**Background**

We build packaging and assembly machines that clamp, lift, stop and eject parts where there is little room. We need two compact pneumatic cylinders of one family: a plain one, and one whose tool must not turn. They will be a stock item at a middle price, used on many machines and replaced by our own fitters.

**Goals**

- Strokes: 40 mm plain, 50 mm non-rotating.
- Lift 70 kg and 29 kg straight up, using no more than 60% of the theoretical push at 6 bar.
- Rod speed up to 500 mm/s.
- The non-rotating tool stays within half a degree under 0.25 N m, at full stroke.
- A 24 V signal at each end of stroke, adjustable on the machine.
- No lubrication in service.

**Constraints**

- 2,000 of each a year.
- Room, without fittings and leads: plain 75 × 80 mm and 100 mm high; non-rotating 55 × 65 mm and 130 mm high. Height runs from mounting face to tool face, retracted.
- One of each weighs no more than 1.4 kg together.
- Dry filtered air at 1 to 10 bar; proof pressure 15 bar; −20 to +80 °C.
- Ports to ISO 228: G1/4 plain, G1/8 non-rotating, both on one side.
- Mounting screws: M6 on a 50 mm square (plain), M5 on a 34 mm square (non-rotating), put in from the tool end.
- Tool connection: a female M8 thread in the plain rod; on the other, two M5 threads and two 5 mm dowel holes on a 34 mm circle.
- Loads act along the stroke; the machine carries side loads. It also supplies valves, exhaust throttles and guards.

The designer's answer:

**What the loads ask for**

1. **Bores of 50 and 32 mm.** Lifting 70 kg takes 687 N. At 60% use, the push must be 1,145 N at 6 bar, which needs a 49.3 mm bore. For 29 kg the same sum gives 31.7 mm. The next standard bores are 50 and 32.

| | Plain | Non-rotating |
|---|---|---|
| Push at 6 / 10 bar | 1,178 / 1,963 N | 483 / 804 N |
| Pull at 6 bar | 1,057 N | 415 N |
| Lift, with 0.2 kg of moving parts | 689 N | 286 N |
| Share of the push at 6 bar | 58% | 59% |

Air acts directly on the piston, so there is no gearing.

**Fitting the stroke into the height**

2. **Caps inside the barrel, ports in its wall.** The usual alternative is bolted end caps that carry the ports. A G1/4 port needs a 20 mm sealing face, so each cap would be 20 mm thick. Two caps, 40 mm stroke, 17.2 mm piston, 2 mm of buffers and 6.5 mm of rod make 105.7 mm, over the 100 allowed. With the caps sunk and the ports beside them, the barrel is 84 mm and the tool face stands at 90.5 mm.

3. **Air enters round the caps.** Each cap's nose is 4 mm smaller than the bore. The port drilling, 4 mm (plain) or 3 mm (non-rotating), opens into that 2 mm ring gap. At full stroke the piston seal stops 1.75 mm short of the plain cylinder's front drilling, so in use its lip never crosses an edge.

4. **Retaining rings hold the caps.** Screws would compete with the mounting screws for the corners. At 15 bar the 50 mm unit's cap pushes with 3.2 kN (1.5 MPa × 2,124 mm²). The lip outside the ring is 2.3 mm thick, so it carries 8 MPa in shear (3,186 N ÷ 397 mm²). That lip is thinner than DIN 472 asks for, a trade for height. Even pushed at its very edge it bends with only 31 MPa (6 × 3,186 × 1.5 ÷ (π × 55 × 2.3²)), and the smaller unit's with 23 MPa, against a yield of 170, so the lips can stay. Each cap has 0.2 mm of end play so that its ring always springs home.

**One section that does several jobs**

5. **An extruded 6063-T6 barrel.** The section gives the tube, four corner lobes with screw holes, the port rib and three dovetail channels. Steel is out: it would shield a magnetic sensor, and at nearly three times the density the bodies alone would pass 1.4 kg. On the larger unit the section's thinnest wall outside a cap seat is 2.4 mm, at the hollows beside the ports, which gives 16 MPa at proof pressure (1.5 × 26 ÷ 2.4).

**Piston, rod and stops**

6. **A split piston in 6061-T6.** A solid magnet ring cannot pass over a one-piece piston's flange. The front half carries the seal and the magnet's hub; the rear half carries the wear band and shuts the magnet in. The magnet is 4 mm thick in a 4.2 mm space, so the clamp load bypasses it.

7. **Stainless 303 rods, 16 and 12 mm.** A nut clamps the piston against the rod's shoulder. On the larger rod 12 N m gives about 6 kN (12 ÷ (0.2 × 0.010)), against a pull of 1.76 kN at 10 bar. The nut enters a pocket in the rear cap, so it adds nothing to the height.

8. **Two supports per rod.** A PTFE-lined bush 8 mm long sits in the front cap, and an acetal band on the piston. They are close together when extended, which is acceptable only because the machine carries side loads.

9. **Rubber buffers, no air cushions.** Cushion sleeves and needle screws would take length. Each buffer stands 1 mm proud. I allow 0.5 J and 0.15 J per stop, about a quarter of what I estimate the buffers can store. Lowering at 6 bar, air and weight can add 1.7 J and 0.7 J over that 1 mm, less what the throttled exhaust takes; this has to be worked out, then tested, before release. The energy allowed per stop limits speed under load, as the check shows.

**Keeping the tool from turning**

10. **Two guide rods in opposite lobes.** A flatted rod would also hold the angle, but it needs a non-round seal, and its slack acts at about 6 mm from the axis. The guides act at 24 mm, so the same slack gives a quarter of the angle. Each carries 5.2 N (0.25 N m ÷ 0.048 m). With 59 mm free at full stroke, from the bush to the floor of the plate's pocket, a 4.95 mm rod bends about 0.06 mm. Adding up to 0.04 mm of play gives about 0.25°.

11. **Guides 72 mm long, in bronze bushes.** At full stroke they still reach 3.5 mm below the bushes. The bushes are pressed into lobes with walls of only 1.5 mm, so the interference is light and retaining compound helps.

12. **A 45 × 45 × 10 mm tool plate in 6061-T6.** An 11.5 mm pilot centres it on the rod. The guides float 0.125 mm each way in their pockets until tightened, so errors of position do not bind them. The plate sits 10 mm above the barrel, which leaves 5 mm of the rod's flats open to a spanner. Holes of 9 mm in the free corners pass the mounting screws' heads.

**Sensing and leads**

13. **Reed switches in the dovetail channel.** A set screw lifts each switch against an acetal clip, whose feet wedge under the channel's lips. Slackened, the switch slides to its new place. Each two-core lead leaves toward the rod end and bends outward, clear of the tool plate. Air hoses go to the opposite ends of the port rib.

**Making, at 2,000 of each a year**

- Barrels: extruded, sawn, bored, ported and anodised. One die per bore forms the channels and screw holes that would otherwise be milled or drilled.
- Caps and piston halves: turned from bar in two set-ups; the caps are anodised. Castings would still need every sealing face turned.
- Piston rods: turned, threaded, milled and ground. The ground face ends 1.5 mm beyond the wiper's lip on the retracted plain rod, and only 0.1 mm beyond it with the buffer flat and both caps out against their rings. Tolerances can use that up, so the neck must be shortened.
- Guide rods: turned from bright bar, tapped and ground.
- Guide bushes: turned, with bore and shank in one chucking.
- Tool plate: milled from both sides and black anodised.
- Buffers: compression moulded in nitrile, with a bead that snaps into an undercut.
- Switch clips: injection moulded, 8,000 a year, shaped to leave a two-part mould without slides.
- Bought: retaining rings, O-rings, rod and piston seals, rod bushes, wear bands, magnets, nuts, screws and switches.

**Assembly and service**

1. Press the guide bushes into the smaller barrel and fill their grooves with grease.
2. Fit each rear cap with its O-ring, then its retaining ring.
3. Build the piston on the rod. Hold the rod in a bronze collet, not by its flats, while tightening the nut.
4. Grease the bore and seals and enter the piston from the front through a tapered sleeve.
5. Fit bush, seal and O-ring to the front cap. Pass it over the rod on a thimble, then fit the ring.
6. Slide in the switches and tighten their set screws.
7. On the guided unit, fit the guides loosely to the plate and enter them. Tighten the centre screw, then the guide screws. Proof-test both cylinders.

For service, prop the load, shut off the air and vent what the check valve in the rear port traps. The front ring and cap then come out and the piston follows. On the guided unit the plate and guides come off first. Its upper switch slides out with the rod extended.

**Check against the brief**

- Strokes of 40 and 50 mm: met (59.2 and 69.2 mm between caps, less 19.2 of piston and buffers).
- Payload at 60% of push: met, at 58% and 59% before seal friction.
- 500 mm/s: missed at full payload. Without cushions, the throttles must slow the rod to 110 mm/s at the buffer (√(2 × 0.5 ÷ 70.2) = 0.119 m/s, rounded down) and 100 mm/s. The full speed suits payloads up to about 3.8 kg and 1 kg. Above that, the machine needs hydraulic shock absorbers at both ends, sized at full payload for 8.8 J and 3.7 J plus the work of air and weight over their travel. The buyer has yet to agree to them. Lifting at 6 bar, full payloads take 18 and 19 mm to reach 500 mm/s even without friction (8.8 J ÷ 489 N and 3.7 J ÷ 197 N); whether they get there before the absorbers is to be tested.
- Half a degree at 0.25 N m: met by calculation, about 0.25°.
- 24 V signals: the switches close up to about 40 mm apart (30 of switch, 10 of lead bend). Adjustment is met for the 50 mm stroke; for 40 mm nothing is left over, and the lower lead needs a tighter bend. Switching through the barrel's wall is to be tested.
- Room: met. Plain 67 × 72 × 90.5 mm; non-rotating 49 × 55 × 115 mm, both with clips.
- Mass: met by estimate, 1.2 kg; to be weighed.
- Proof at 15 bar: the stresses worked out so far are low; to be tested on every unit.
- Movement at 1 bar, temperature range and greasing for life: to be tested.
- Ports and tool connections: met. G1/4 and G1/8, each pair on one side; M8 in the plain rod; two M5 and two 5 mm dowel holes on a 34 mm circle.
- Mounting: met on the plain unit (6.6 mm holes on a 50 mm square). Missed in part on the other, where the guides occupy two of the four holes and two diagonal M5 screws remain. To free all four, the guides must leave the lobes, perhaps for the hollows beside the ports, with a tool plate wide enough to reach them; room for their bushes and the half degree have to be worked out again.
- Middle price: not costed; to be priced before release.

Weak spots: only 1.1 mm of metal lies between ring groove and switch channel, 1.0 mm between ring groove and guide bush, and 0.9 mm between ring groove and hollows on the plain unit. The bending of these webs at 15 bar must be worked out before release. At the tightest fit, the guide bush lobe is estimated at 160 MPa against a yield of 170. At −20 °C the aluminium shrinks 2 µm more than the bronze, which makes it about 173 MPa, so it needs a lighter fit or a thicker wall, then a press trial. A raised load sinks if air is lost. The machine's valves must therefore include a pilot-operated check valve with a manual vent, screwed directly into each rear port; the cylinders' instructions must make this a condition of lifting.

The model that follows still has the guides in the lobes, and the guided cylinder waits for their new place and the press trial there. No machine may run more than 3.8 kg on the plain rod, or 1 kg on the guided one, at 500 mm/s until its shock absorbers are fitted.

design.py (build123d, millimetres) builds the pieces and their assembly, and ends with product, the parts list, where each made piece names the folder of its shop programs. Its other words: bodies: what moves as one, the first standing still; joins: how the copies of a body hold; joints: a tree, each at 0 in the pose drawn; stops: copies that meet at the end of a range; cables: drawn only; order: each copy with the way it comes from, and how far; show: about six seconds of the product at work; stands: false if it is held, hung or bolted down; mounted: what a wall, door or bench holds; yearly: how many are made in a year; spec: the ratings, loads, sizes and flows of such a product; drives: what moves each axis; tools: tool points with their payload; tolerances: datums, sizes and fits that matter, by piece. Part 1 of 2:

FILE: design.py
"""Two short-stroke pneumatic cylinders of one series: plain, 50 x 40, and non-rotating, 32 x 50."""
from math import cos, floor, pi, radians, sin, sqrt, tan

from build123d import *


# Fits and edges
RUNNING_PLAY = 0.05  # a rod in its bush
PILOT_PLAY = 0.04  # a rod's ends in piston and tool plate
CAP_PLAY = 0.06  # a cap in its seat
ROD_BUSH_PRESS, GUIDE_BUSH_PRESS = 0.04, 0.02  # interference in their seats; a thin lobe bears no more
EDGE = 0.3  # chamfer on ends and mouths
LEAD_ANGLE = 30  # of the lead-ins in the barrel and on the rod, which seals slide over
CORD, GLAND_DEPTH, GLAND_WIDTH = 1.5, 1.2, 2  # static O-rings, squeezed by a fifth

# Extruded profile
RIB_WIDTH, RIB_ANGLE, RIB_CORNER = 19.5, 35, 1
LOBE_BLEND, PROFILE_CORNER = 2, 0.4
CHANNEL_FLOOR, CHANNEL_MOUTH, CHANNEL_ANGLE = 13, 9.8, 30  # dovetail for the switches
CHANNEL_SIDES = (90, 180, 270)  # degrees round from the ports
SEAT_LEAD, BORE_LEAD = 0.4, 0.25  # radial lead-ins for the cap's O-ring and the piston seal
SPOT_DEPTH = 0.8  # the flat round a port, on which the fitting's washer or O-ring seals, as in ISO 1179-1
PORT_THREAD_DEPTH, PORT_DRILL_DEPTH = 10.4, 12.5  # from the port face

# Caps
FLANGE = 4.5  # between the barrel's step and the retaining ring
AIR_GAP = 2  # round the nose, where the port drilling opens
RING_PLAY = 0.2  # end play of a cap, so that its ring always springs home
RING_EYE, RING_EYE_ANGLE = 2.5, 22  # pliers' holes, each side of the gap
RING_GROOVE_BAND = 0.14  # H13 on the groove's width, which is drawn at the middle of it
BOSS_ROOT = 0.5
REAR_BOSS_SUNK = 1  # inside the barrel's rear face
LEDGE_THICKNESS, LEDGE_GAP = 1, 1  # below the mouth; it backs two thirds of the rod seal
SEAL_WIDTH, SEAL_DEPTH = 3.6, 3  # groove of the rod seal
ROD_GAP = 0.25  # where the rod passes the cap
BUSH_WALL, BUSH_LENGTH, BUSH_STOP = 1, 8, 0.8  # a wrapped bush, and the shoulder that it is pressed to

# Pistons, from the rear face forward
DISC_LENGTH, MAGNET_ROOM, HEAD_LENGTH = 6.5, 4.2, 6.5
PISTON_LENGTH = DISC_LENGTH + MAGNET_ROOM + HEAD_LENGTH
PISTON_GAP = 0.3  # to the bore
PISTON_SEAL_LAND, PISTON_SEAL_WIDTH, PISTON_SEAL_THICKNESS = 1.5, 3.15, 3
BAND_WIDTH, BAND_WALL, BAND_PLAY, BAND_SPLIT = 4, 1.5, 0.1, 1.5
MAGNET_THICKNESS, MAGNET_GAP, MAGNET_PLAY = 4, 0.5, 0.3  # gap to the bore, play on its hub
SEAL_SQUEEZE = 0.35  # on each side of a sliding seal
BUFFER_RECESS, BUFFER_PROUD = 1.6, 1
BEAD_WIDTH, BEAD_DEPTH = 0.8, 0.5  # a buffer snaps into an undercut at the floor of its recess
BUFFER_CROWN = 0.7  # chamfers that let it bulge
VENT_COUNT, VENT_WIDTH, VENT_DEPTH = 4, 3, 1  # let air across a seated buffer
SPIGOT_PLAIN, SPIGOT_RELIEF, SPIGOT_PITCH, SPIGOT_PROUD = 11.5, 2, 1, 1
RELIEF_DEPTH, THREAD_CHAMFER = 0.75, 0.7
ROD_END_CHAMFER = 0.5
ROD_LEAD = 0.5  # radial lead-in for the rod seal, below the neck
POINT_ANGLE = 118  # of a twist drill

# Tool plate and guides of the non-rotating cylinder
PLATE_WIDTH, PLATE_THICKNESS, PLATE_CORNER = 45, 10, 3
PLATE_LIFT = 10  # from the barrel to the plate, retracted
PLATE_PILOT, PLATE_PILOT_DEPTH = 11.5, 2  # centres the plate on the rod's neck
PLATE_ACCESS = 9  # passes the head of an M5 mounting screw
TOOL_CIRCLE, TOOL_THREAD, TOOL_PITCH, TOOL_SINK, TOOL_DOWEL = 34, 5, 0.8, 6, 5  # two M5, two ISO 2338 dowels
DOWEL_LEAD = 0.2
HEAD_SUNK = 1.5  # screw heads under the tool face
CENTRE_HOLE, CENTRE_COUNTERBORE, CENTRE_SCREW = 6.6, 10.5, (6, 12)  # DIN 7984 M6, with a low head
GUIDE_HOLE, GUIDE_COUNTERBORE, GUIDE_SCREW = 3.4, 6.5, (3, 8)  # ISO 4762 M3
GUIDE_DIAMETER = 5
GUIDE_LENGTH = 72
GUIDE_POCKET, GUIDE_POCKET_DEPTH = 5.2, 2.5  # the guides find their bushes before they are tightened
GUIDE_SEAT_CHAMFER = 0.1  # small, to leave a face that bears the screw's pull
GUIDE_PITCH, GUIDE_THREAD_DEPTH, GUIDE_DRILL_DEPTH = 0.5, 6.5, 8
COLLAR_DIAMETER, COLLAR_HEIGHT = 12, 3.3
GUIDE_BUSH_SHANK = 6
GREASE_GROOVE, GREASE_WIDTH, GREASE_SUNK = 6, 3, 0.5  # in a guide bush's bore, below the collar
GUIDE_ANGLES, FREE_ANGLES = (45, 225), (135, 315)

# Proximity switches and their clips; heights count from the channel's floor
SWITCH_WIDTH, SWITCH_HEIGHT, SWITCH_LENGTH, SWITCH_CORNER = 5.2, 4.8, 28, 0.4
SWITCH_HEAD_WIDTH, SWITCH_HEAD_HEIGHT, SWITCH_HEAD_LENGTH, SWITCH_HEAD_CHAMFER = 7.6, 6.2, 4.2, 1.2
SWITCH_LIFT = 0.5  # the set screw lifts switch and clip by this, until the clip's feet wedge in the dovetail
NAME_STRIP_HEIGHT, NAME_STRIP_PLAY = 0.8, 0.2  # it stands in the clip's slot
OUTLET_DIAMETER, OUTLET_LENGTH, LEAD_DIAMETER = 3.8, 2, 2.8
SET_SCREW, SET_SCREW_PITCH, SET_SCREW_KEY = (2.5, 6), 0.45, 1.3  # ISO 4026
CLIP_WIDTH, CLIP_HEIGHT, CLIP_LENGTH, CLIP_CORNER = 8.4, 6.3, 16, 1.2
CLIP_SLOT_WIDTH, CLIP_SLOT_LENGTH = 1.8, 11.5
CLIP_TOE, CLIP_PLAY, CLIP_DRAFT = 1, 0.15, 1
CLIP_END_DRAFT = 3  # where the mould's halves shut on each other

# Socket screws by thread: head diameter, head height, key size
SOCKET = {3: (5.5, 3, 2.5), 6: (10, 4, 4)}


class Series:
    """The sizes that follow from a cylinder's own."""

    def __init__(self):
        self.lobe_circle = self.hole_pitch / sqrt(2)
        self.port_heights = (self.port_inset, self.length - self.port_inset)
        self.seat_depth = self.ring_margin + self.ring_thickness + RING_PLAY + FLANGE
        self.ring_groove_width = self.ring_least_width + RING_GROOVE_BAND / 2
        self.flange = self.seat - CAP_PLAY
        self.cap_gland = self.seat - 2 * GLAND_DEPTH
        self.nose = self.bore - 2 * AIR_GAP
        self.boss_top = self.seat_depth + self.boss_proud
        self.rear_boss_top = self.seat_depth - REAR_BOSS_SUNK
        self.bush_seat = self.rod + 2 * BUSH_WALL
        self.bush_depth = BUSH_LENGTH - self.bush_proud
        self.seal_floor = self.mouth_depth + LEDGE_THICKNESS + SEAL_WIDTH
        self.front_cap_length = self.seal_floor + BUSH_STOP + self.bush_depth
        self.ledge = self.rod + 2 * LEDGE_GAP
        self.rod_lead = max(self.rod - 2 * ROD_LEAD, self.neck)
        self.rod_seal_groove = self.rod + 2 * SEAL_DEPTH
        self.piston = self.bore - 2 * PISTON_GAP
        self.band_groove = self.bore - 2 * BAND_WALL
        self.hub = self.magnet_bore - MAGNET_PLAY
        self.bead = self.buffer + 2 * BEAD_DEPTH
        self.spigot_gland = self.spigot + 2 * GLAND_DEPTH
        self.spigot_length = PISTON_LENGTH - 2 * BUFFER_RECESS + self.nut_height + SPIGOT_PROUD
        # Heights above the rear face, with the rod retracted
        self.front_seat_z = self.length - self.seat_depth
        self.front_nose = self.front_cap_length - self.boss_top
        self.piston_z = self.front_seat_z - self.front_nose - self.stroke - BUFFER_PROUD - PISTON_LENGTH
        self.shoulder_z = self.piston_z + PISTON_LENGTH - BUFFER_RECESS
        self.rod_end_z = self.length + self.rod_proud
        self.rod_length = self.rod_end_z - self.shoulder_z
        self.rear_nose = self.piston_z - BUFFER_PROUD - self.seat_depth

    def at(self, z, turned=False):
        """A place on the cylinder's axis, upright or turned over."""
        return Location((*self.centre, z), (180 * turned, 0, 0))

    def at_lobe(self, angle, z):
        return self.at(z) * Location((self.lobe_circle * cos(radians(angle)), self.lobe_circle * sin(radians(angle)), 0))

    def in_channel(self, z):
        """A place on the floor of the channel that carries the switches."""
        return self.at(z) * Location((0, -self.channel_floor, 0))


class Plain(Series):
    """Bore 50, stroke 40, female rod end."""

    centre = (0, 0)
    bore, stroke, length, tube = 50, 40, 84, 65
    hole_pitch, lobe_radius = 50, 7
    hole, counterbore, counterbore_chamfer = 6.6, 10.5, 0.3  # for ISO 4762 M6
    counterbore_depth = 7
    void, void_x, void_y = 6, 29.5, 10.8
    channel_floor = 28.6
    port_face, port_inset, spot_face = 40, 12, 20
    port_name, port_thread, port_pitch, port_core, port_sink = "G1/4", 13.157, 1.337, 11.8, 13.4  # ISO 228
    passage = 4
    seat, ring_groove, ring_least_width, ring_thickness = 52, 55, 2.15, 2  # DIN 472, 52 x 2
    ring_margin, ring_back, ring_lug = 2.3, 4.7, 6.7  # the margin is under the standard's, and bears four times the proof load
    boss, boss_proud, boss_chamfer, mouth = 37, 1.5, 0.8, 19.5  # the ring, closed to go in, leaves 37.9 free
    mouth_depth = 2  # the wiper lies in this recess, and stays below the rod's lead-in when air presses the rod home
    bush_proud = 1  # the rod bush stands out of the cap's nose, inside the buffer
    rod, rod_proud, neck, neck_length, flats = 16, 6.5, 14, 4.5, 13
    rod_thread, rod_pitch, rod_core, rod_sink = 8, 1.25, 6.8, 9  # M8
    rod_thread_depth, rod_drill_depth = 12, 16
    spigot, nut_flats, nut_height, nut_pocket = 10, 16, 8.4, 22  # ISO 4032 M10 x 1
    piston_seal_groove, magnet_bore, magnet_grams = 41, 38, 10
    buffer, buffer_hole = 34, 23
    payload, impact = 70, 0.5  # kg, 60% of the push at 6 bar; J allowed at the end of a stroke, a quarter of what a buffer stores
    switch_heights = (0.8, 55)
    lead_ways = ([(19, 26.5, 48)], [(14.5, 22.5, 42)])  # points of each lead: outward, upward, degrees from upright


class Guided(Series):
    """Bore 32, stroke 50, tool plate on two guide rods."""

    centre = (85, 53)
    bore, stroke, length, tube = 32, 50, 95, 47.5
    hole_pitch, lobe_radius = 34, 6
    hole, counterbore, counterbore_chamfer = 5.8, 9, 0.5  # for ISO 4762 M5
    counterbore_depth = 6.5
    void, void_x, void_y = 5.5, 23.2, 9.3
    channel_floor = 19.6
    port_face, port_inset, spot_face = 32, 10, 15
    port_name, port_thread, port_pitch, port_core, port_sink = "G1/8", 9.728, 0.907, 8.8, 10  # ISO 228
    passage = 3
    seat, ring_groove, ring_least_width, ring_thickness = 35, 37, 1.6, 1.5  # DIN 472, 35 x 1.5
    ring_margin, ring_back, ring_lug = 1.8, 3.4, 5.4  # the margin is under the standard's, and bears six times the proof load
    boss, boss_proud, boss_chamfer, mouth = 23, 0.5, 1.5, 16.5  # the ring, closed to go in, leaves 23.6 free
    mouth_depth, bush_proud = 1, 0  # the wiper's recess; the rod bush is flush with the cap's nose
    rod, rod_proud = 12, PLATE_LIFT + PLATE_PILOT_DEPTH
    neck, neck_length, flats = PLATE_PILOT - PILOT_PLAY, 7, 10
    rod_thread, rod_pitch, rod_core, rod_sink = 6, 1, 5, 7  # M6
    rod_thread_depth, rod_drill_depth = 12, 15
    spigot, nut_flats, nut_height, nut_pocket = 8, 13, 6.8, 16.5  # ISO 4032 M8 x 1
    piston_seal_groove, magnet_bore, magnet_grams = 25, 22, 5
    buffer, buffer_hole = 22, 16
    payload, impact = 29, 0.15  # kg and J, as on the plain cylinder
    switch_heights = (0.8, 65)
    lead_ways = ([(20, 25.5, 62)], [(5, 12.5, 28), (17.5, 25, 48)])  # the upper lead bends out past the tool plate


A, B = Plain(), Guided()
PLATE_Z = B.length + PLATE_LIFT
PLATE_TOP = PLATE_Z + PLATE_THICKNESS
CENTRE_DEPTH, GUIDE_DEPTH = (SOCKET[thread][1] + HEAD_SUNK for thread, _ in (CENTRE_SCREW, GUIDE_SCREW))
SWITCHES = dict(enumerate([(c, z) for c in (A, B) for z in c.switch_heights], start=1))
SEAL_MIDDLE = DISC_LENGTH + MAGNET_ROOM + PISTON_SEAL_LAND + PISTON_SEAL_WIDTH / 2
BAND_LAND = (DISC_LENGTH - BAND_WIDTH) / 2
CAP_LAND = (FLANGE - GLAND_WIDTH) / 2


def lead_length(radial):
    return radial / tan(radians(LEAD_ANGLE))


def point_length(diameter):
    return diameter / 2 / tan(radians(POINT_ANGLE / 2))


def dovetail(height):
    """Half the width of a channel at a height above its floor."""
    return CHANNEL_FLOOR / 2 - height * tan(radians(CHANNEL_ANGLE))


def dovetail_height(width):
    return (CHANNEL_FLOOR - width) / 2 / tan(radians(CHANNEL_ANGLE))


def both_sides(half):
    """An outline from its right half."""
    return half + [(-x, y) for x, y in reversed(half)]


def boss(diameter, z0, z1, mode=Mode.ADD):
    with Locations((0, 0, (z0 + z1) / 2)):
        Cylinder(diameter / 2, abs(z1 - z0), mode=mode)


def recess(diameter, z0, z1):
    boss(diameter, z0, z1, Mode.SUBTRACT)


def rims(part, diameter, *heights):
    """The round edges of one diameter at these heights."""
    circles = part.edges().filter_by(GeomType.CIRCLE)
    return [e for e in circles if abs(2 * e.radius - diameter) < 1e-4 and any(abs(e.arc_center.Z - z) < 1e-4 for z in heights)]


def tapped_hole(z, thread, core, sink, thread_depth, drill_depth):
    """A blind hole on the axis, down from z, with its countersink and drill point."""
    with Locations((0, 0, z)):
        CounterSinkHole(thread / 2, sink / 2, thread_depth, counter_sink_angle=90)
        Hole(core / 2, drill_depth)
    with Locations(Location((0, 0, z - drill_depth), (180, 0, 0))):
        Cone(core / 2, 0, point_length(core), align=(Align.CENTER, Align.CENTER, Align.MIN), mode=Mode.SUBTRACT)


def barrel_profile(c):
    """The extruded section without its bore: tube, four lobes, port rib, three channels and six voids."""
    rib_root = RIB_WIDTH / 2 + (c.port_face - c.hole_pitch / 2) * tan(radians(RIB_ANGLE))
    channel = [(0, CHANNEL_FLOOR / 2), (dovetail_height(CHANNEL_MOUTH), CHANNEL_MOUTH / 2), (CHANNEL_FLOOR, CHANNEL_MOUTH / 2)]
    with BuildSketch() as profile:
        Circle(c.tube / 2)
        with PolarLocations(c.lobe_circle, 4, start_angle=45):
            Circle(c.lobe_radius)
        Polygon((c.hole_pitch / 2, -rib_root), (c.port_face, -RIB_WIDTH / 2), (c.port_face, RIB_WIDTH / 2), (c.hole_pitch / 2, rib_root), align=None)
        tip = c.lobe_circle + c.lobe_radius
        fillet([v for v in profile.vertices() if abs(v.Y) > RIB_WIDTH / 2 + 1 and Vector(v).length < tip - 0.1], LOBE_BLEND)
        fillet(profile.vertices().group_by(Axis.X)[-1], RIB_CORNER)
        with Locations([Rotation(0, 0, side) * Location((c.channel_floor, 0)) for side in CHANNEL_SIDES]):
            Polygon(*[(x, -y) for x, y in channel], *reversed(channel), align=None, mode=Mode.SUBTRACT)
        fillet([v for v in profile.vertices() if min(abs(v.X), abs(v.Y)) < CHANNEL_FLOOR / 2 + 0.1], PROFILE_CORNER)
        with GridLocations(c.hole_pitch, c.hole_pitch, 2, 2):
            Circle(c.hole / 2, mode=Mode.SUBTRACT)
        with Locations((c.void_x, c.void_y), (c.void_x, -c.void_y)):
            Circle(c.void / 2, mode=Mode.SUBTRACT)
    return profile.sketch


def barrel(c):
    with BuildPart() as part:
        extrude(barrel_profile(c), amount=c.length)
        recess(c.bore, 0, c.length)
        # Both ends are alike
        for end in (Plane.XY.offset(c.length), Plane(origin=(0, 0, 0), x_dir=(1, 0, 0), z_dir=(0, 0, -1))):
            with Locations(end):
                CounterSinkHole(c.seat / 2, c.seat / 2 + SEAT_LEAD, c.seat_depth, counter_sink_angle=2 * LEAD_ANGLE)
                recess(c.ring_groove, -c.ring_margin, -c.ring_margin - c.ring_groove_width)
                with Locations((0, 0, -c.ring_margin - c.ring_groove_width)):
                    CounterSinkHole(c.seat / 2, c.seat / 2 + SEAT_LEAD, 1, counter_sink_angle=2 * LEAD_ANGLE)
                with Locations((0, 0, -c.seat_depth)):
                    CounterSinkHole(c.bore / 2, c.bore / 2 + BORE_LEAD, 1, counter_sink_angle=2 * LEAD_ANGLE)
                with GridLocations(c.hole_pitch, c.hole_pitch, 2, 2):
                    CounterSinkHole(c.counterbore / 2, c.counterbore / 2 + c.counterbore_chamfer, c.counterbore_depth, counter_sink_angle=90)
        # Air ports: flat sealing face, chamfered thread, core hole and the drilling into the bore
        for z in c.port_heights:
            with Locations(Plane(origin=(c.port_face, 0, z), x_dir=(0, 1, 0), z_dir=(1, 0, 0))):
                Hole(c.spot_face / 2, SPOT_DEPTH)
                with Locations((0, 0, -SPOT_DEPTH)):
                    CounterSinkHole(c.port_thread / 2, c.port_sink / 2, PORT_THREAD_DEPTH - SPOT_DEPTH, counter_sink_angle=90)
                Hole(c.port_core / 2, PORT_DRILL_DEPTH)
                Hole(c.passage / 2, c.port_face - c.nose / 2)
    return part.part


def cap_blank(c, nose_length, top):
    """Flange, O-ring groove, nose and boss. The face that meets the barrel's step is z = 0, and the nose points down."""
    with BuildPart() as part:
        boss(c.flange, 0, FLANGE)
        recess(c.flange, CAP_LAND, CAP_LAND + GLAND_WIDTH)
        boss(c.cap_gland, 0, FLANGE)
        boss(c.nose, -nose_length, 0)
        chamfer(rims(part, c.flange, 0, FLANGE) + rims(part, c.nose, -nose_length), EDGE)
        boss(c.boss, FLANGE, top)
        chamfer(rims(part, c.boss, top), c.boss_chamfer)
        fillet(rims(part, c.boss, FLANGE), BOSS_ROOT)
    return part.part


def front_cap(c):
    """From the nose outward: bush seat, its shoulder, seal groove, ledge and mouth."""
    seal_z = c.boss_top - c.seal_floor
    with BuildPart() as part:
        add(cap_blank(c, c.front_nose, c.boss_top))
        recess(c.rod + 2 * ROD_GAP, -c.front_nose, c.boss_top)
        recess(c.bush_seat, -c.front_nose, c.bush_depth - c.front_nose)
        recess(c.rod_seal_groove, seal_z, seal_z + SEAL_WIDTH)
        recess(c.ledge, seal_z, c.boss_top)
        recess(c.mouth, c.boss_top - c.mouth_depth, c.boss_top)
        chamfer(rims(part, c.bush_seat, -c.front_nose) + rims(part, c.mouth, c.boss_top) + rims(part, c.ledge, c.boss_top - c.mouth_depth), EDGE)
    return part.part


def rear_cap(c):
    """Pocketed for the piston nut"""
    with BuildPart() as part:
        add(cap_blank(c, c.rear_nose, c.rear_boss_top))
        recess(c.nut_pocket, -c.rear_nose, c.nut_height - c.rear_nose)
        chamfer(rims(part, c.nut_pocket, -c.rear_nose), EDGE)
    return part.part


def piston_rod(c):
    """The shoulder that carries the piston is z = 0."""
    running, neck_z = c.rod - RUNNING_PLAY, c.rod_length - c.neck_length
    lead = lead_length((running - c.rod_lead) / 2)
    with BuildPart() as part:
        boss(running, 0, neck_z - lead)
        with Locations((0, 0, neck_z - lead / 2)):
            Cone(running / 2, c.rod_lead / 2, lead)
        boss(c.neck, neck_z, c.rod_length)
        boss(c.spigot - PILOT_PLAY, -SPIGOT_PLAIN, 0)
        boss(c.spigot - 2 * RELIEF_DEPTH, -SPIGOT_PLAIN - SPIGOT_RELIEF, -SPIGOT_PLAIN)
        boss(c.spigot, -c.spigot_length, -SPIGOT_PLAIN - SPIGOT_RELIEF)
        chamfer(rims(part, running, 0), EDGE)
        chamfer(rims(part, c.spigot, -c.spigot_length), THREAD_CHAMFER)
        chamfer(rims(part, c.neck, c.rod_length), ROD_END_CHAMFER)
        with BuildSketch(Plane.XY.offset(neck_z)):
            with GridLocations(c.flats + c.neck, 0, 2, 1):
                Rectangle(c.neck, c.neck)
        extrude(amount=c.neck_length, mode=Mode.SUBTRACT)
        tapped_hole(c.rod_length, c.rod_thread, c.rod_core, c.rod_sink, c.rod_thread_depth, c.rod_drill_depth)
    return part.part


def piston(c):
    """The front half, with the seal groove and the magnet's hub, whose face is z = 0"""
    top, seal_z = MAGNET_ROOM + HEAD_LENGTH, MAGNET_ROOM + PISTON_SEAL_LAND
    with BuildPart() as part:
        boss(c.piston, MAGNET_ROOM, top)
        recess(c.piston, seal_z, seal_z + PISTON_SEAL_WIDTH)
        boss(c.piston_seal_groove, MAGNET_ROOM, top)
        boss(c.hub, 0, MAGNET_ROOM)
        recess(c.spigot, 0, top)
        recess(c.spigot_gland, 0, GLAND_WIDTH)
        recess(c.buffer, top - BUFFER_RECESS, top)
        recess(c.bead, top - BUFFER_RECESS, top - BUFFER_RECESS + BEAD_WIDTH)
        chamfer(rims(part, c.piston, MAGNET_ROOM, top) + rims(part, c.hub, 0) + rims(part, c.spigot_gland, 0), EDGE)
        chamfer(rims(part, c.buffer, top) + rims(part, c.spigot, top - BUFFER_RECESS), EDGE)
    return part.part


def piston_disc(c):
    """The rear half, with the wear band's groove; its rear face is z = 0"""
    with BuildPart() as part:
        boss(c.piston, 0, DISC_LENGTH)
        recess(c.piston, BAND_LAND, BAND_LAND + BAND_WIDTH)
        boss(c.band_groove, 0, DISC_LENGTH)
        recess(c.spigot, 0, DISC_LENGTH)
        recess(c.buffer, 0, BUFFER_RECESS)
        recess(c.bead, BUFFER_RECESS - BEAD_WIDTH, BUFFER_RECESS)
        chamfer(rims(part, c.piston, 0, DISC_LENGTH) + rims(part, c.buffer, 0) + rims(part, c.spigot, DISC_LENGTH), EDGE)
    return part.part


def buffer(c):
    """90 Shore A, with a bead round its back, which is z = 0"""
    height = BUFFER_RECESS + BUFFER_PROUD
    with BuildPart() as part:
        boss(c.buffer, 0, height)
        boss(c.bead, 0, BEAD_WIDTH)
        recess(c.buffer_hole, 0, height)
        chamfer(rims(part, c.bead, 0), EDGE)
        chamfer(rims(part, c.buffer, height) + rims(part, c.buffer_hole, height), BUFFER_CROWN)
        with BuildSketch(Plane.XY.offset(height)):
            with PolarLocations(c.buffer / 2, VENT_COUNT, start_angle=45):
                Rectangle(c.buffer / 2, VENT_WIDTH)
        extrude(amount=-VENT_DEPTH, mode=Mode.SUBTRACT)
    return part.part


def make_barrel_50():
    return barrel(A)


def make_barrel_32():
    return barrel(B)


def make_front_cap_50():
    return front_cap(A)


def make_front_cap_32():
    return front_cap(B)


def make_rear_cap_50():
    return rear_cap(A)


def make_rear_cap_32():
    return rear_cap(B)


def make_piston_rod_16():
    return piston_rod(A)


def make_piston_rod_12():
    return piston_rod(B)


def make_piston_50():
    return piston(A)


def make_piston_32():
    return piston(B)


def make_piston_disc_50():
    return piston_disc(A)


def make_piston_disc_32():
    return piston_disc(B)


def make_buffer_50():
    return buffer(A)


def make_buffer_32():
    return buffer(B)


def make_tool_plate():
    """Its underside is z = 0."""
    with BuildPart() as part:
        with BuildSketch():
            RectangleRounded(PLATE_WIDTH, PLATE_WIDTH, PLATE_CORNER)
        extrude(amount=PLATE_THICKNESS)
        chamfer(part.edges().filter_by(Plane.XY), EDGE)
        with Locations((0, 0, PLATE_THICKNESS)):
            CounterBoreHole(CENTRE_HOLE / 2, CENTRE_COUNTERBORE / 2, CENTRE_DEPTH)
            with PolarLocations(B.lobe_circle, 2, start_angle=GUIDE_ANGLES[0]):
                CounterBoreHole(GUIDE_HOLE / 2, GUIDE_COUNTERBORE / 2, GUIDE_DEPTH)
            with PolarLocations(B.lobe_circle, 2, start_angle=FREE_ANGLES[0]):
                Hole(PLATE_ACCESS / 2)
            with PolarLocations(TOOL_CIRCLE / 2, 2):
                CounterSinkHole(TOOL_THREAD / 2, TOOL_SINK / 2, counter_sink_angle=90)
            with PolarLocations(TOOL_CIRCLE / 2, 2, start_angle=90):
                Hole(TOOL_DOWEL / 2)
        with PolarLocations(B.lobe_circle, 2, start_angle=GUIDE_ANGLES[0]):
            Hole(GUIDE_POCKET / 2, GUIDE_POCKET_DEPTH)
        recess(PLATE_PILOT, 0, PLATE_PILOT_DEPTH)
        chamfer(rims(part, GUIDE_POCKET, 0) + rims(part, PLATE_PILOT, 0), EDGE)
        chamfer(rims(part, TOOL_DOWEL, PLATE_THICKNESS), DOWEL_LEAD)
    return part.part


def make_guide_rod():
    """Its tapped end is z = 0."""
    running = GUIDE_DIAMETER - RUNNING_PLAY
    with BuildPart() as part:
        boss(running, -GUIDE_LENGTH, 0)
        chamfer(rims(part, running, -GUIDE_LENGTH), EDGE)
        chamfer(rims(part, running, 0), GUIDE_SEAT_CHAMFER)
        tapped_hole(0, GUIDE_SCREW[0], GUIDE_SCREW[0] - GUIDE_PITCH, GUIDE_HOLE, GUIDE_THREAD_DEPTH, GUIDE_DRILL_DEPTH)
    return part.part


def make_guide_bush():
    """The collar's underside is z = 0."""
    shank = B.counterbore + GUIDE_BUSH_PRESS
    with BuildPart() as part:
        boss(COLLAR_DIAMETER, 0, COLLAR_HEIGHT)
        boss(shank, -GUIDE_BUSH_SHANK, 0)
        recess(GUIDE_DIAMETER, -GUIDE_BUSH_SHANK, COLLAR_HEIGHT)
        recess(GREASE_GROOVE, -GREASE_SUNK - GREASE_WIDTH, -GREASE_SUNK)
        chamfer(rims(part, shank, -GUIDE_BUSH_SHANK) + rims(part, COLLAR_DIAMETER, COLLAR_HEIGHT), EDGE)
        chamfer(rims(part, GUIDE_DIAMETER, -GUIDE_BUSH_SHANK, COLLAR_HEIGHT), EDGE)
    return part.part


def clip_envelope():
    """The slab that a clip lies in, with the draft of its ends."""
    taper = (CLIP_HEIGHT - SWITCH_LIFT) * tan(radians(CLIP_END_DRAFT))
    with BuildPart() as part:
        with BuildSketch(Plane.YZ):
            Polygon((-SWITCH_LIFT, 0), (-SWITCH_LIFT, CLIP_LENGTH), (-CLIP_HEIGHT, CLIP_LENGTH - taper), (-CLIP_HEIGHT, taper), align=None)
        extrude(amount=CHANNEL_FLOOR, both=True)
    return part.part


def clip_tunnel():
    """The room for the switch in a clip."""
    roof = SWITCH_WIDTH / 2 + CLIP_PLAY
    with BuildPart() as part:
        with BuildSketch():
            Polygon(*both_sides([(roof, -SWITCH_HEIGHT), (roof + SWITCH_HEIGHT * tan(radians(CLIP_DRAFT)), 0)]), align=None)
        extrude(amount=CLIP_LENGTH)
    return part.part


def make_switch_clip():
    """A saddle over the switch, with dovetail feet. The channel's floor is y = 0, and the clip stands out toward -y."""
    toe, side = dovetail(CLIP_TOE), CLIP_WIDTH / 2
    with BuildPart() as part:
        with BuildSketch() as section:
            Polygon(*both_sides([(side, -CLIP_HEIGHT), (side, -dovetail_height(CLIP_WIDTH)), (toe, -CLIP_TOE), (toe, -SWITCH_LIFT)]), align=None)
            fillet(section.vertices().group_by(Axis.Y)[0], CLIP_CORNER)
        extrude(amount=CLIP_LENGTH)
        add(clip_tunnel(), mode=Mode.SUBTRACT)
        add(clip_envelope(), mode=Mode.INTERSECT)
        with BuildSketch(Plane.XZ):
            with Locations((0, CLIP_LENGTH / 2)):
                SlotOverall(CLIP_SLOT_LENGTH, CLIP_SLOT_WIDTH, rotation=90)
        extrude(amount=CLIP_HEIGHT, mode=Mode.SUBTRACT)
    return part.part


# Bought parts


def make_switch():
    """A potted reed switch, in the clip's frame but with z = 0 at its own foot: head with a tapped hole at the bottom, lead outlet at the top.
    Tightened, it tips by a degree until its tail meets the channel's floor; it is drawn level"""
    with BuildPart() as part:
        with BuildSketch() as body:
            with Locations((0, -SWITCH_LIFT)):
                Rectangle(SWITCH_WIDTH, SWITCH_HEIGHT - SWITCH_LIFT, align=(Align.CENTER, Align.MAX))
            fillet(body.vertices().group_by(Axis.Y)[0], SWITCH_CORNER)
        extrude(amount=SWITCH_LENGTH)
        with BuildSketch() as head:
            with Locations((0, -SWITCH_LIFT)):
                Rectangle(SWITCH_HEAD_WIDTH, SWITCH_HEAD_HEIGHT - SWITCH_LIFT, align=(Align.CENTER, Align.MAX))
            chamfer(head.vertices().group_by(Axis.Y)[0], SWITCH_HEAD_CHAMFER)
        extrude(amount=SWITCH_HEAD_LENGTH)
        with BuildSketch(Plane.XZ.offset(SWITCH_HEIGHT)):
            with Locations((0, SWITCH_HEAD_LENGTH + CLIP_LENGTH / 2)):
                SlotOverall(CLIP_SLOT_LENGTH - 2 * NAME_STRIP_PLAY, CLIP_SLOT_WIDTH - 2 * NAME_STRIP_PLAY, rotation=90)
        extrude(amount=NAME_STRIP_HEIGHT)
        with Locations((0, -SWITCH_HEIGHT / 2, 0)):
            boss(OUTLET_DIAMETER, SWITCH_LENGTH, SWITCH_LENGTH + OUTLET_LENGTH)
        with Locations(Location((0, 0, SWITCH_HEAD_LENGTH / 2), (90, 0, 0))):
            Hole(SET_SCREW[0] / 2)
    return part.part


def retaining_ring(c):
    """DIN 472, as it sits in its groove, with the gap toward the ports."""
    outside, taper = c.ring_groove / 2, c.ring_back / 4
    lug = c.ring_lug / 2
    eye_circle = outside - lug
    with BuildPart() as part:
        with BuildSketch():
            Circle(outside)
            with Locations((taper, 0)):
                Circle(outside - c.ring_back + taper, mode=Mode.SUBTRACT)
            with PolarLocations(eye_circle, 2, start_angle=-RING_EYE_ANGLE, angular_range=2 * RING_EYE_ANGLE, endpoint=True):
                Circle(lug)
                with Locations((lug, 0)):
                    Rectangle(2 * lug, 2 * lug)
                Circle(RING_EYE / 2, mode=Mode.SUBTRACT)
            Circle(outside, mode=Mode.INTERSECT)
            Rectangle(c.ring_groove, 2 * (eye_circle * sin(radians(RING_EYE_ANGLE)) - lug), align=(Align.MIN, Align.CENTER), mode=Mode.SUBTRACT)
        extrude(amount=c.ring_thickness)
    return part.part


def rod_bush(c):
    """Wrapped and lined with PTFE, for a seat of H7. Its bore is drawn as fitted, and its seam is left out"""
    outside = c.bush_seat + ROD_BUSH_PRESS
    with BuildPart() as part:
        boss(outside, 0, BUSH_LENGTH)
        recess(c.rod, 0, BUSH_LENGTH)
        chamfer(rims(part, outside, 0, BUSH_LENGTH) + rims(part, c.rod, 0, BUSH_LENGTH), EDGE)
    return part.part


def rod_seal(c):
    """A U-cup under the cap's ledge and a wiper in its mouth, with room for grease between their lips.
    It is drawn before it is squeezed, and the groove's floor is z = 0"""
    rod, lip, back = c.rod / 2, c.rod / 2 - SEAL_SQUEEZE, c.rod_seal_groove / 2 + SEAL_SQUEEZE
    heel, waist, skirt, head = c.rod_seal_groove / 2, c.ledge / 2, c.mouth / 2 - EDGE, SEAL_WIDTH + LEDGE_THICKNESS
    cup = [(lip, 0.6), (rod + 0.6, 0.1), (rod + 1.1, 1.7), (heel - 1.1, 1.7), (heel - 0.6, 0.1), (back, 0.6), (heel, 2.2), (heel, SEAL_WIDTH), (waist, SEAL_WIDTH)]
    wiper = [(waist, head), (skirt, head), (skirt, head + 0.4), (rod + 0.3, head + 0.6), (lip, head + 0.2), (rod + 0.2, SEAL_WIDTH), (rod + 0.2, 2.2)]
    with BuildPart() as part:
        with BuildSketch(Plane.XZ):
            Polygon(*cup, *wiper, align=None)
        revolve(axis=Axis.Z)
    return part.part


def piston_seal(c):
    """A narrow two-way seal of Z section, as it is before it is squeezed; its middle plane is z = 0"""
    root, crown, half = c.piston_seal_groove / 2 - SEAL_SQUEEZE, c.bore / 2 + SEAL_SQUEEZE, PISTON_SEAL_THICKNESS / 2
    with BuildPart() as part:
        with BuildSketch(Plane.XZ):
            with Locations(((root + crown) / 2, 0)):
                RectangleRounded(crown - root, 2 * half, 1)
                with Locations((-0.7, -half), (0.7, half)):
                    SlotOverall(4, 0.8, rotation=90, mode=Mode.SUBTRACT)
        revolve(axis=Axis.Z)
    return part.part


def wear_band(c):
    with BuildPart() as part:
        boss(c.bore - BAND_PLAY, BAND_PLAY / 2, BAND_WIDTH - BAND_PLAY / 2)
        recess(c.band_groove, 0, BAND_WIDTH)
        with Locations((-c.bore / 2, 0, BAND_WIDTH / 2)):
            Box(4 * BAND_WALL, BAND_SPLIT, 2 * BAND_WIDTH, rotation=(30, 0, 0), mode=Mode.SUBTRACT)
    return part.part


def magnet_ring(c):
    with BuildPart() as part:
        boss(c.bore - 2 * MAGNET_GAP, 0, MAGNET_THICKNESS)
        recess(c.magnet_bore, 0, MAGNET_THICKNESS)
    return part.part


def o_ring(bore):
    with BuildPart() as part:
        Torus((bore + CORD) / 2, CORD / 2)
    return part.part


def piston_nut(c):
    with BuildPart() as part:
        with BuildSketch():
            RegularPolygon(c.nut_flats / 2, 6, major_radius=False)
        extrude(amount=c.nut_height)
        recess(c.spigot, 0, c.nut_height)
    return part.part


def cap_screw(thread, length):
    head, height, key = SOCKET[thread]
    with BuildPart() as part:
        boss(head, 0, height)
        boss(thread, -length, 0)
        chamfer(rims(part, head, height) + rims(part, thread, -length), thread / 10)
        with BuildSketch(Plane.XY.offset(height)):
            RegularPolygon(key / 2, 6, major_radius=False)
        extrude(amount=-thread / 2, mode=Mode.SUBTRACT)
    return part.part


def set_screw(thread, length):
    with BuildPart() as part:
        boss(thread, -length, 0)
        chamfer(rims(part, thread, -length), EDGE)
        with BuildSketch():
            RegularPolygon(SET_SCREW_KEY / 2, 6, major_radius=False)
        extrude(amount=-2, mode=Mode.SUBTRACT)
    return part.part

if __name__ == "__main__":
    ring_50, ring_32 = retaining_ring(A), retaining_ring(B)
    cap_o_ring_50, cap_o_ring_32 = o_ring(A.seat - 2 * CORD), o_ring(B.seat - 2 * CORD)
    buffer_50, buffer_32 = make_buffer_50(), make_buffer_32()
    guide_rod, guide_bush, guide_screw = make_guide_rod(), make_guide_bush(), cap_screw(*GUIDE_SCREW)
    switch, clip, switch_screw = make_switch(), make_switch_clip(), set_screw(*SET_SCREW)
    screw_in_switch = Location((0, -SET_SCREW[1], SWITCH_HEAD_LENGTH / 2), (90, 0, 0))
    switch_places = [c.in_channel(z) for c, z in SWITCHES.values()]
    assembly = Compound(children=[
        A.at(0) * make_barrel_50(),  # Barrel 50-1
        A.at(A.seat_depth, turned=True) * make_rear_cap_50(),  # Rear cap 50-1
        A.at(A.front_seat_z) * make_front_cap_50(),  # Front cap 50-1
        A.at(A.seat_depth - FLANGE / 2) * cap_o_ring_50,  # Cap O-ring 50-1
        A.at(A.front_seat_z + FLANGE / 2) * cap_o_ring_50,  # Cap O-ring 50-2
        A.at(A.ring_margin) * ring_50,  # Retaining ring 50-1
        A.at(A.length - A.ring_margin, turned=True) * ring_50,  # Retaining ring 50-2
        A.at(A.front_seat_z - A.front_nose - A.bush_proud) * rod_bush(A),  # Rod bush 16-1
        A.at(A.length + A.boss_proud - A.seal_floor) * rod_seal(A),  # Rod seal 16-1
        A.at(A.shoulder_z) * make_piston_rod_16(),  # Piston rod 16-1
        A.at(A.piston_z + DISC_LENGTH) * make_piston_50(),  # Piston 50-1
        A.at(A.piston_z) * make_piston_disc_50(),  # Piston disc 50-1
        A.at(A.piston_z + SEAL_MIDDLE) * piston_seal(A),  # Piston seal 50-1
        A.at(A.piston_z + BAND_LAND) * wear_band(A),  # Wear band 50-1
        A.at(A.piston_z + DISC_LENGTH) * magnet_ring(A),  # Magnet ring 50-1
        A.at(A.piston_z + DISC_LENGTH + GLAND_WIDTH / 2) * o_ring(A.spigot),  # Spigot O-ring 10-1
        A.at(A.piston_z + BUFFER_RECESS, turned=True) * piston_nut(A),  # Piston nut M10, thread lock-1
        A.at(A.piston_z + BUFFER_RECESS, turned=True) * buffer_50,  # Buffer 50-1
        A.at(A.shoulder_z) * buffer_50,  # Buffer 50-2
        B.at(0) * make_barrel_32(),  # Barrel 32-1
        B.at(B.seat_depth, turned=True) * make_rear_cap_32(),  # Rear cap 32-1
        B.at(B.front_seat_z) * make_front_cap_32(),  # Front cap 32-1
        B.at(B.seat_depth - FLANGE / 2) * cap_o_ring_32,  # Cap O-ring 32-1
        B.at(B.front_seat_z + FLANGE / 2) * cap_o_ring_32,  # Cap O-ring 32-2
        B.at(B.ring_margin) * ring_32,  # Retaining ring 32-1
        B.at(B.length - B.ring_margin, turned=True) * ring_32,  # Retaining ring 32-2
        B.at(B.front_seat_z - B.front_nose - B.bush_proud) * rod_bush(B),  # Rod bush 12-1
        B.at(B.length + B.boss_proud - B.seal_floor) * rod_seal(B),  # Rod seal 12-1
        B.at(B.shoulder_z) * make_piston_rod_12(),  # Piston rod 12-1
        B.at(B.piston_z + DISC_LENGTH) * make_piston_32(),  # Piston 32-1
        B.at(B.piston_z) * make_piston_disc_32(),  # Piston disc 32-1
        B.at(B.piston_z + SEAL_MIDDLE) * piston_seal(B),  # Piston seal 32-1
        B.at(B.piston_z + BAND_LAND) * wear_band(B),  # Wear band 32-1
        B.at(B.piston_z + DISC_LENGTH) * magnet_ring(B),  # Magnet ring 32-1
        B.at(B.piston_z + DISC_LENGTH + GLAND_WIDTH / 2) * o_ring(B.spigot),  # Spigot O-ring 8-1
        B.at(B.piston_z + BUFFER_RECESS, turned=True) * piston_nut(B),  # Piston nut M8, thread lock-1
        B.at(B.piston_z + BUFFER_RECESS, turned=True) * buffer_32,  # Buffer 32-1
        B.at(B.shoulder_z) * buffer_32,  # Buffer 32-2
        B.at(PLATE_Z) * make_tool_plate(),  # Tool plate-1
        B.at(PLATE_TOP - CENTRE_DEPTH) * cap_screw(*CENTRE_SCREW),  # Centre screw, thread lock-1
        *[B.at_lobe(angle, B.length) * guide_bush for angle in GUIDE_ANGLES],  # Guide bush
        *[B.at_lobe(angle, PLATE_Z + GUIDE_POCKET_DEPTH) * guide_rod for angle in GUIDE_ANGLES],  # Guide rod
        *[B.at_lobe(angle, PLATE_TOP - GUIDE_DEPTH) * guide_screw for angle in GUIDE_ANGLES],  # Guide screw, thread lock
        *[place * switch for place in switch_places],  # Proximity switch
        *[place * Location((0, 0, SWITCH_HEAD_LENGTH)) * clip for place in switch_places],  # Switch clip
        *[place * screw_in_switch * switch_screw for place in switch_places],  # Switch set screw
    ])


def made(name, material, finish, **more):
    return {name: {"folder": name.lower().replace(" ", "_"), "material": material, "finish": finish, **more}}


def bought(name, order, **more):
    return {name: {"bought": order, **more}}


def nut_name(c):
    return f"Piston nut M{c.spigot}, thread lock"


def point(c, x, y, z):
    return [c.centre[0] + x, c.centre[1] + y, z]


def cylinder_pieces(c):
    rubber = {"material": "rubber NBR", "finish": "black rubber"}
    return {
        **made(f"Barrel {c.bore}", "aluminium 6063-T6", "anodised aluminium"),
        **made(f"Front cap {c.bore}", "aluminium 6061-T6", "#a6a8a2 anodised"),
        **made(f"Rear cap {c.bore}", "aluminium 6061-T6", "#a6a8a2 anodised"),
        **made(f"Piston rod {c.rod}", "stainless steel 303", "stainless steel"),
        **made(f"Piston {c.bore}", "aluminium 6061-T6", "aluminium"),
        **made(f"Piston disc {c.bore}", "aluminium 6061-T6", "aluminium"),
        **made(f"Buffer {c.bore}", **rubber),
        **bought(f"Cap O-ring {c.bore}", f"ORING {c.seat - 2 * CORD:g}x{CORD}", **rubber),
        **bought(f"Spigot O-ring {c.spigot}", f"ORING {c.spigot}x{CORD}", **rubber),
        **bought(f"Rod bush {c.rod}", f"PTFE-lined wrapped bronze bush {c.rod} x {c.bush_seat} x {BUSH_LENGTH}", material="phosphor bronze", finish="bronze"),
        **bought(f"Rod seal {c.rod}", f"pneumatic rod seal and wiper {c.rod} x {c.rod_seal_groove} x {SEAL_WIDTH}, NBR", **rubber),
        **bought(f"Piston seal {c.bore}", f"two-way pneumatic piston seal {c.bore} x {c.piston_seal_groove} x {PISTON_SEAL_THICKNESS}, NBR", **rubber),
        **bought(f"Wear band {c.bore}", f"split piston guide ring {c.bore} x {c.band_groove:g} x {BAND_WIDTH}", material="acetal (POM)", finish="white plastic", flexible=True),
        **bought(f"Magnet ring {c.bore}", f"bonded ferrite ring magnet {c.bore - 2 * MAGNET_GAP:g} x {c.magnet_bore} x {MAGNET_THICKNESS}, axial field", material="ferrite", finish="#5a4032 plastic", grams=c.magnet_grams),
        **bought(f"Retaining ring {c.bore}", f"internal circlip DIN 472 {c.seat} x {c.ring_thickness}", material="spring steel", finish="zinc steel", flexible=True),
        **bought(nut_name(c), f"ISO4032 M{c.spigot}x{SPIGOT_PITCH}"),
    }


def moving(c):
    return [f"Piston rod {c.rod}-1", f"Piston {c.bore}-1", f"Piston disc {c.bore}-1", f"Piston seal {c.bore}-1", f"Wear band {c.bore}-1",
            f"Magnet ring {c.bore}-1", f"Spigot O-ring {c.spigot}-1", f"{nut_name(c)}-1", f"Buffer {c.bore}-1", f"Buffer {c.bore}-2"]


def cylinder_joins(c):
    return [[f"Rod bush {c.rod}-1", f"Front cap {c.bore}-1", "press"],
            [f"Buffer {c.bore}-1", f"Piston disc {c.bore}-1", "snap"],
            [f"Buffer {c.bore}-2", f"Piston {c.bore}-1", "snap"],
            [f"Retaining ring {c.bore}-1", f"Barrel {c.bore}-1", "snap"],
            [f"Retaining ring {c.bore}-2", f"Barrel {c.bore}-1", "snap"]]


def put(*copies, way, travel):
    return {"put": list(copies), "from": way, "travel": travel}


UP, DOWN, FRONT = [0, 0, 1], [0, 0, -1], [0, -1, 0]
SWITCH_WAY_IN = 40


def cylinder_order(c):
    """All that goes into a barrel. Seals, wear band and buffers are stretched or folded into their grooves, the retaining rings
    are closed with pliers, the piston enters through a tapered sleeve that stands in the cap's seat, and the front cap goes on
    over a thimble that covers the rod's flats; all move straight here"""
    n = c.bore
    return [
        {"group": f"rear end {n}", "steps": [{"put": [f"Rear cap {n}-1"]}, put(f"Cap O-ring {n}-1", way=UP, travel=12)]},  # all O-rings go on greased
        put(f"@rear end {n}", way=DOWN, travel=20),
        put(f"Retaining ring {n}-1", way=DOWN, travel=12),
        {"group": f"piston set {n}", "steps": [
            {"put": [f"Piston rod {c.rod}-1"]},
            put(f"Piston {n}-1", way=DOWN, travel=25),
            put(f"Piston seal {n}-1", way=DOWN, travel=25),
            put(f"Magnet ring {n}-1", f"Spigot O-ring {c.spigot}-1", way=DOWN, travel=20),
            put(f"Piston disc {n}-1", way=DOWN, travel=15),
            put(f"{nut_name(c)}-1", way=DOWN, travel=12),  # 12 N m on M10, 5 N m on M8, with the rod in a bronze collet, not by its flats
            put(f"Wear band {n}-1", f"Buffer {n}-1", way=DOWN, travel=15),
            put(f"Buffer {n}-2", way=UP, travel=c.rod_length + 5)]},
        put(f"@piston set {n}", way=UP, travel=c.length),  # with a film of GREASE on bore, seal, wear band and rod
        {"group": f"front end {n}", "steps": [
            {"put": [f"Front cap {n}-1"]},
            put(f"Rod bush {c.rod}-1", f"Cap O-ring {n}-2", way=DOWN, travel=12),
            put(f"Rod seal {c.rod}-1", way=UP, travel=10)]},  # filled with GREASE between its lips
        put(f"@front end {n}", way=UP, travel=30),
        put(f"Retaining ring {n}-2", way=UP, travel=20),
    ]


def switch_way(k):
    """Toward the end of the barrel that a switch is slid in from."""
    c, z = SWITCHES[k]
    return DOWN if z == min(c.switch_heights) else UP


def switch_order(k):
    return [{"group": f"sensor {k}", "steps": [{"put": [f"Proximity switch-{k}"]}, put(f"Switch clip-{k}", way=FRONT, travel=10)]},
            put(f"@sensor {k}", way=switch_way(k), travel=SWITCH_WAY_IN),
            put(f"Switch set screw-{k}", way=FRONT, travel=10)]  # 0.05 N m; it comes in its switch, and is only tightened here


def lead(k):
    """A switch's two-core lead. It runs on to the machine's controller, and is drawn cut short"""
    c, z = SWITCHES[k]
    way = c.lead_ways[c.switch_heights.index(z)]
    y, top = -c.channel_floor - SWITCH_HEIGHT / 2, z + SWITCH_LENGTH + OUTLET_LENGTH
    return {"d": LEAD_DIAMETER, "finish": "#9aa8b2 plastic", "through": [
        [f"switch {k}", point(c, 0, y, top), UP],
        *([f"switch {k}", point(c, 0, y - out, top + rise), [0, -sin(radians(angle)), cos(radians(angle))]] for out, rise, angle in way)]}


def switch_setting(k):
    """With its set screw slack, a switch slides along its channel: out of the nearer end, or inward as far as
    the other switch. The bend of the lower lead stops it about 10 mm sooner"""
    c, z = SWITCHES[k]
    lower, upper = c.switch_heights
    room = upper - lower - SWITCH_LENGTH - OUTLET_LENGTH
    plate_lifted = {"after": {f"stroke {c.bore}": c.stroke}} if c is B and z == upper else {}
    return {"name": f"switch setting {k}", "type": "slide", "on": "barrels", "moves": f"switch {k}", "at": point(c, 0, -c.channel_floor, z), "axis": switch_way(k),
            "range": [round(-room, 1), SWITCH_WAY_IN], "comes_out": True, "holds_by": [f"Switch set screw-{k}", f"Barrel {c.bore}-1"], **plate_lifted}


def thrust(c, bar):
    return round(bar / 10 * pi * c.bore ** 2 / 4)


def loaded_speed(c):
    """The most mm/s, in tens, at which the full payload may reach the end of the stroke."""
    return 10 * floor(100 * sqrt(2 * c.impact / (c.payload + MOVING_KG)))


def held_to(*features, **more):
    return {"general": "ISO 2768-mK", **more, "features": list(features)}


def fit(diameter, z, size, ra=0.8, **more):
    return {"at": [-diameter / 2, 0, z], "size": size, "ra": ra, **more}


def level(diameter, z, place=0.05):
    return {"at": [-diameter / 2, 0, z], "place": place}


def at_guides(diameter, z, size, position):
    """The two holes on the axes of the guide rods."""
    return [{"at": [side * B.hole_pitch / 2] * 2 + [z], "d": diameter, "size": size, "position": position} for side in (1, -1)]


def tolerances(c):
    """The faces that seal, run, centre or are pressed, and those that hold a cap and set its end play."""
    wall, step, running = c.ring_groove - 2 * EDGE, c.seat - 2 * EDGE, c.rod - RUNNING_PLAY
    grooves = [(c.ring_margin, c.ring_margin + c.ring_groove_width), (c.length - c.ring_margin, c.length - c.ring_margin - c.ring_groove_width)]
    ports = [{"at": [c.port_face - SPOT_DEPTH, (c.port_sink + c.spot_face) / 4, z], "place": 0.2, "ra": 3.2} for z in c.port_heights]
    bush_seats = at_guides(c.counterbore, c.length - GUIDE_BUSH_SHANK / 2, "H6", 0.1) if c is B else []
    cap = [fit(c.flange, CAP_LAND / 2, "h7"), fit(c.flange, FLANGE - CAP_LAND / 2, "h7"), fit(c.cap_gland, FLANGE / 2, "h9"),
           fit(c.boss, FLANGE + BOSS_ROOT + EDGE, "h11", 3.2), level(c.flange - 2 * AIR_GAP, FLANGE)]
    cap_datums = [[-c.bore / 2, 0, 0], [-c.flange / 2, 0, CAP_LAND / 2]]
    neck = [{"at": [0, c.neck / 2, c.rod_length - PLATE_PILOT_DEPTH / 2], "size": "h7", "position": 0.03}] if c is B else []
    return {
        f"Barrel {c.bore}": held_to(
            fit(c.bore, c.length / 2, "H8", 0.4), fit(c.seat, c.seat_depth - FLANGE / 2, "H8"), fit(c.seat, c.front_seat_z + FLANGE / 2, "H8", position=0.03),
            level(step, c.seat_depth), level(step, c.front_seat_z), *ports, *bush_seats,
            *[fit(c.ring_groove, sum(walls) / 2, "H12", 3.2) for walls in grooves], *[level(wall, z, RING_GROOVE_BAND / 4) for walls in grooves for z in walls],
            datums=[[c.port_face - 2, 0, 0], [-c.bore / 2, 0, c.length / 2]]),
        f"Front cap {c.bore}": held_to(
            *cap, fit(c.bush_seat, c.bush_depth / 2 - c.front_nose, "H7", position=0.03), fit(c.rod_seal_groove, c.boss_top - c.seal_floor + SEAL_WIDTH / 2, "H9"),
            fit(c.ledge, c.boss_top - c.mouth_depth - LEDGE_THICKNESS / 2, "H11", 1.6), datums=cap_datums),
        f"Rear cap {c.bore}": held_to(*cap, datums=cap_datums),
        f"Piston rod {c.rod}": held_to(
            fit(running, c.rod_length / 2, "h7", 0.2), fit(c.spigot - PILOT_PLAY, -SPIGOT_PLAIN / 2, "h7", position=0.03), *neck,
            datums=[[-(running + c.spigot) / 4, 0, 0], [-running / 2, 0, c.rod_length / 2]]),
        f"Piston {c.bore}": held_to(fit(c.piston_seal_groove, SEAL_MIDDLE - DISC_LENGTH, "h9"), fit(c.spigot_gland, GLAND_WIDTH / 2, "H9"), fit(c.spigot, MAGNET_ROOM, "H7")),
        f"Piston disc {c.bore}": held_to(fit(c.band_groove, DISC_LENGTH / 2, "h8"), fit(c.spigot, DISC_LENGTH / 2, "H7")),
    }


def guide_tolerances():
    """Each guide rod floats in its pocket by more than the pockets and the bush seats can be out of place."""
    dowels = [{"at": [0, side * TOOL_CIRCLE / 2, PLATE_THICKNESS / 2], "d": TOOL_DOWEL, "size": "H7", "position": 0.1} for side in (1, -1)]
    return {
        "Guide bush": held_to(fit(B.counterbore + GUIDE_BUSH_PRESS, -GUIDE_BUSH_SHANK / 2, "js6"),
                              fit(GUIDE_DIAMETER, COLLAR_HEIGHT / 2, "H7", 0.4), fit(GUIDE_DIAMETER, 1 - GUIDE_BUSH_SHANK, "H7", 0.4)),
        "Guide rod": held_to(fit(GUIDE_DIAMETER - RUNNING_PLAY, -GUIDE_LENGTH / 2, "h7", 0.4)),
        "Tool plate": held_to(fit(PLATE_PILOT, PLATE_PILOT_DEPTH / 2, "H7", 1.6), *at_guides(GUIDE_POCKET, GUIDE_POCKET_DEPTH / 2, "H11", 0.05), *dowels,
                              datums=[[-PLATE_PILOT, 0, 0], [-PLATE_PILOT / 2, 0, PLATE_PILOT_DEPTH / 2]]),
    }


def air_ways(c):
    """The rear port feeds the room behind the piston, and the front port the room round the rod."""
    rooms = (point(c, c.nose / 2 + AIR_GAP / 2, 0, c.piston_z - BUFFER_PROUD), point(c, c.bore / 3, 0, c.front_seat_z - c.front_nose - 2))
    return [{"of": "air", "bar": MOST_BAR, "in": point(c, c.port_face - 3, 0, z), "out": room} for z, room in zip(c.port_heights, rooms)]


WORKING_BAR, MOST_BAR, PROOF_BAR, SPEED = 6, 10, 15, 500
MOVING_KG = 0.2  # piston, rod and what is fixed to them
GREASE = "synthetic grease with PTFE, NLGI 2, fit for NBR, applied for life"
product = {
    "name": "Short-stroke pneumatic cylinders, plain 50 x 40 and guided 32 x 50",
    "yearly": 2000,
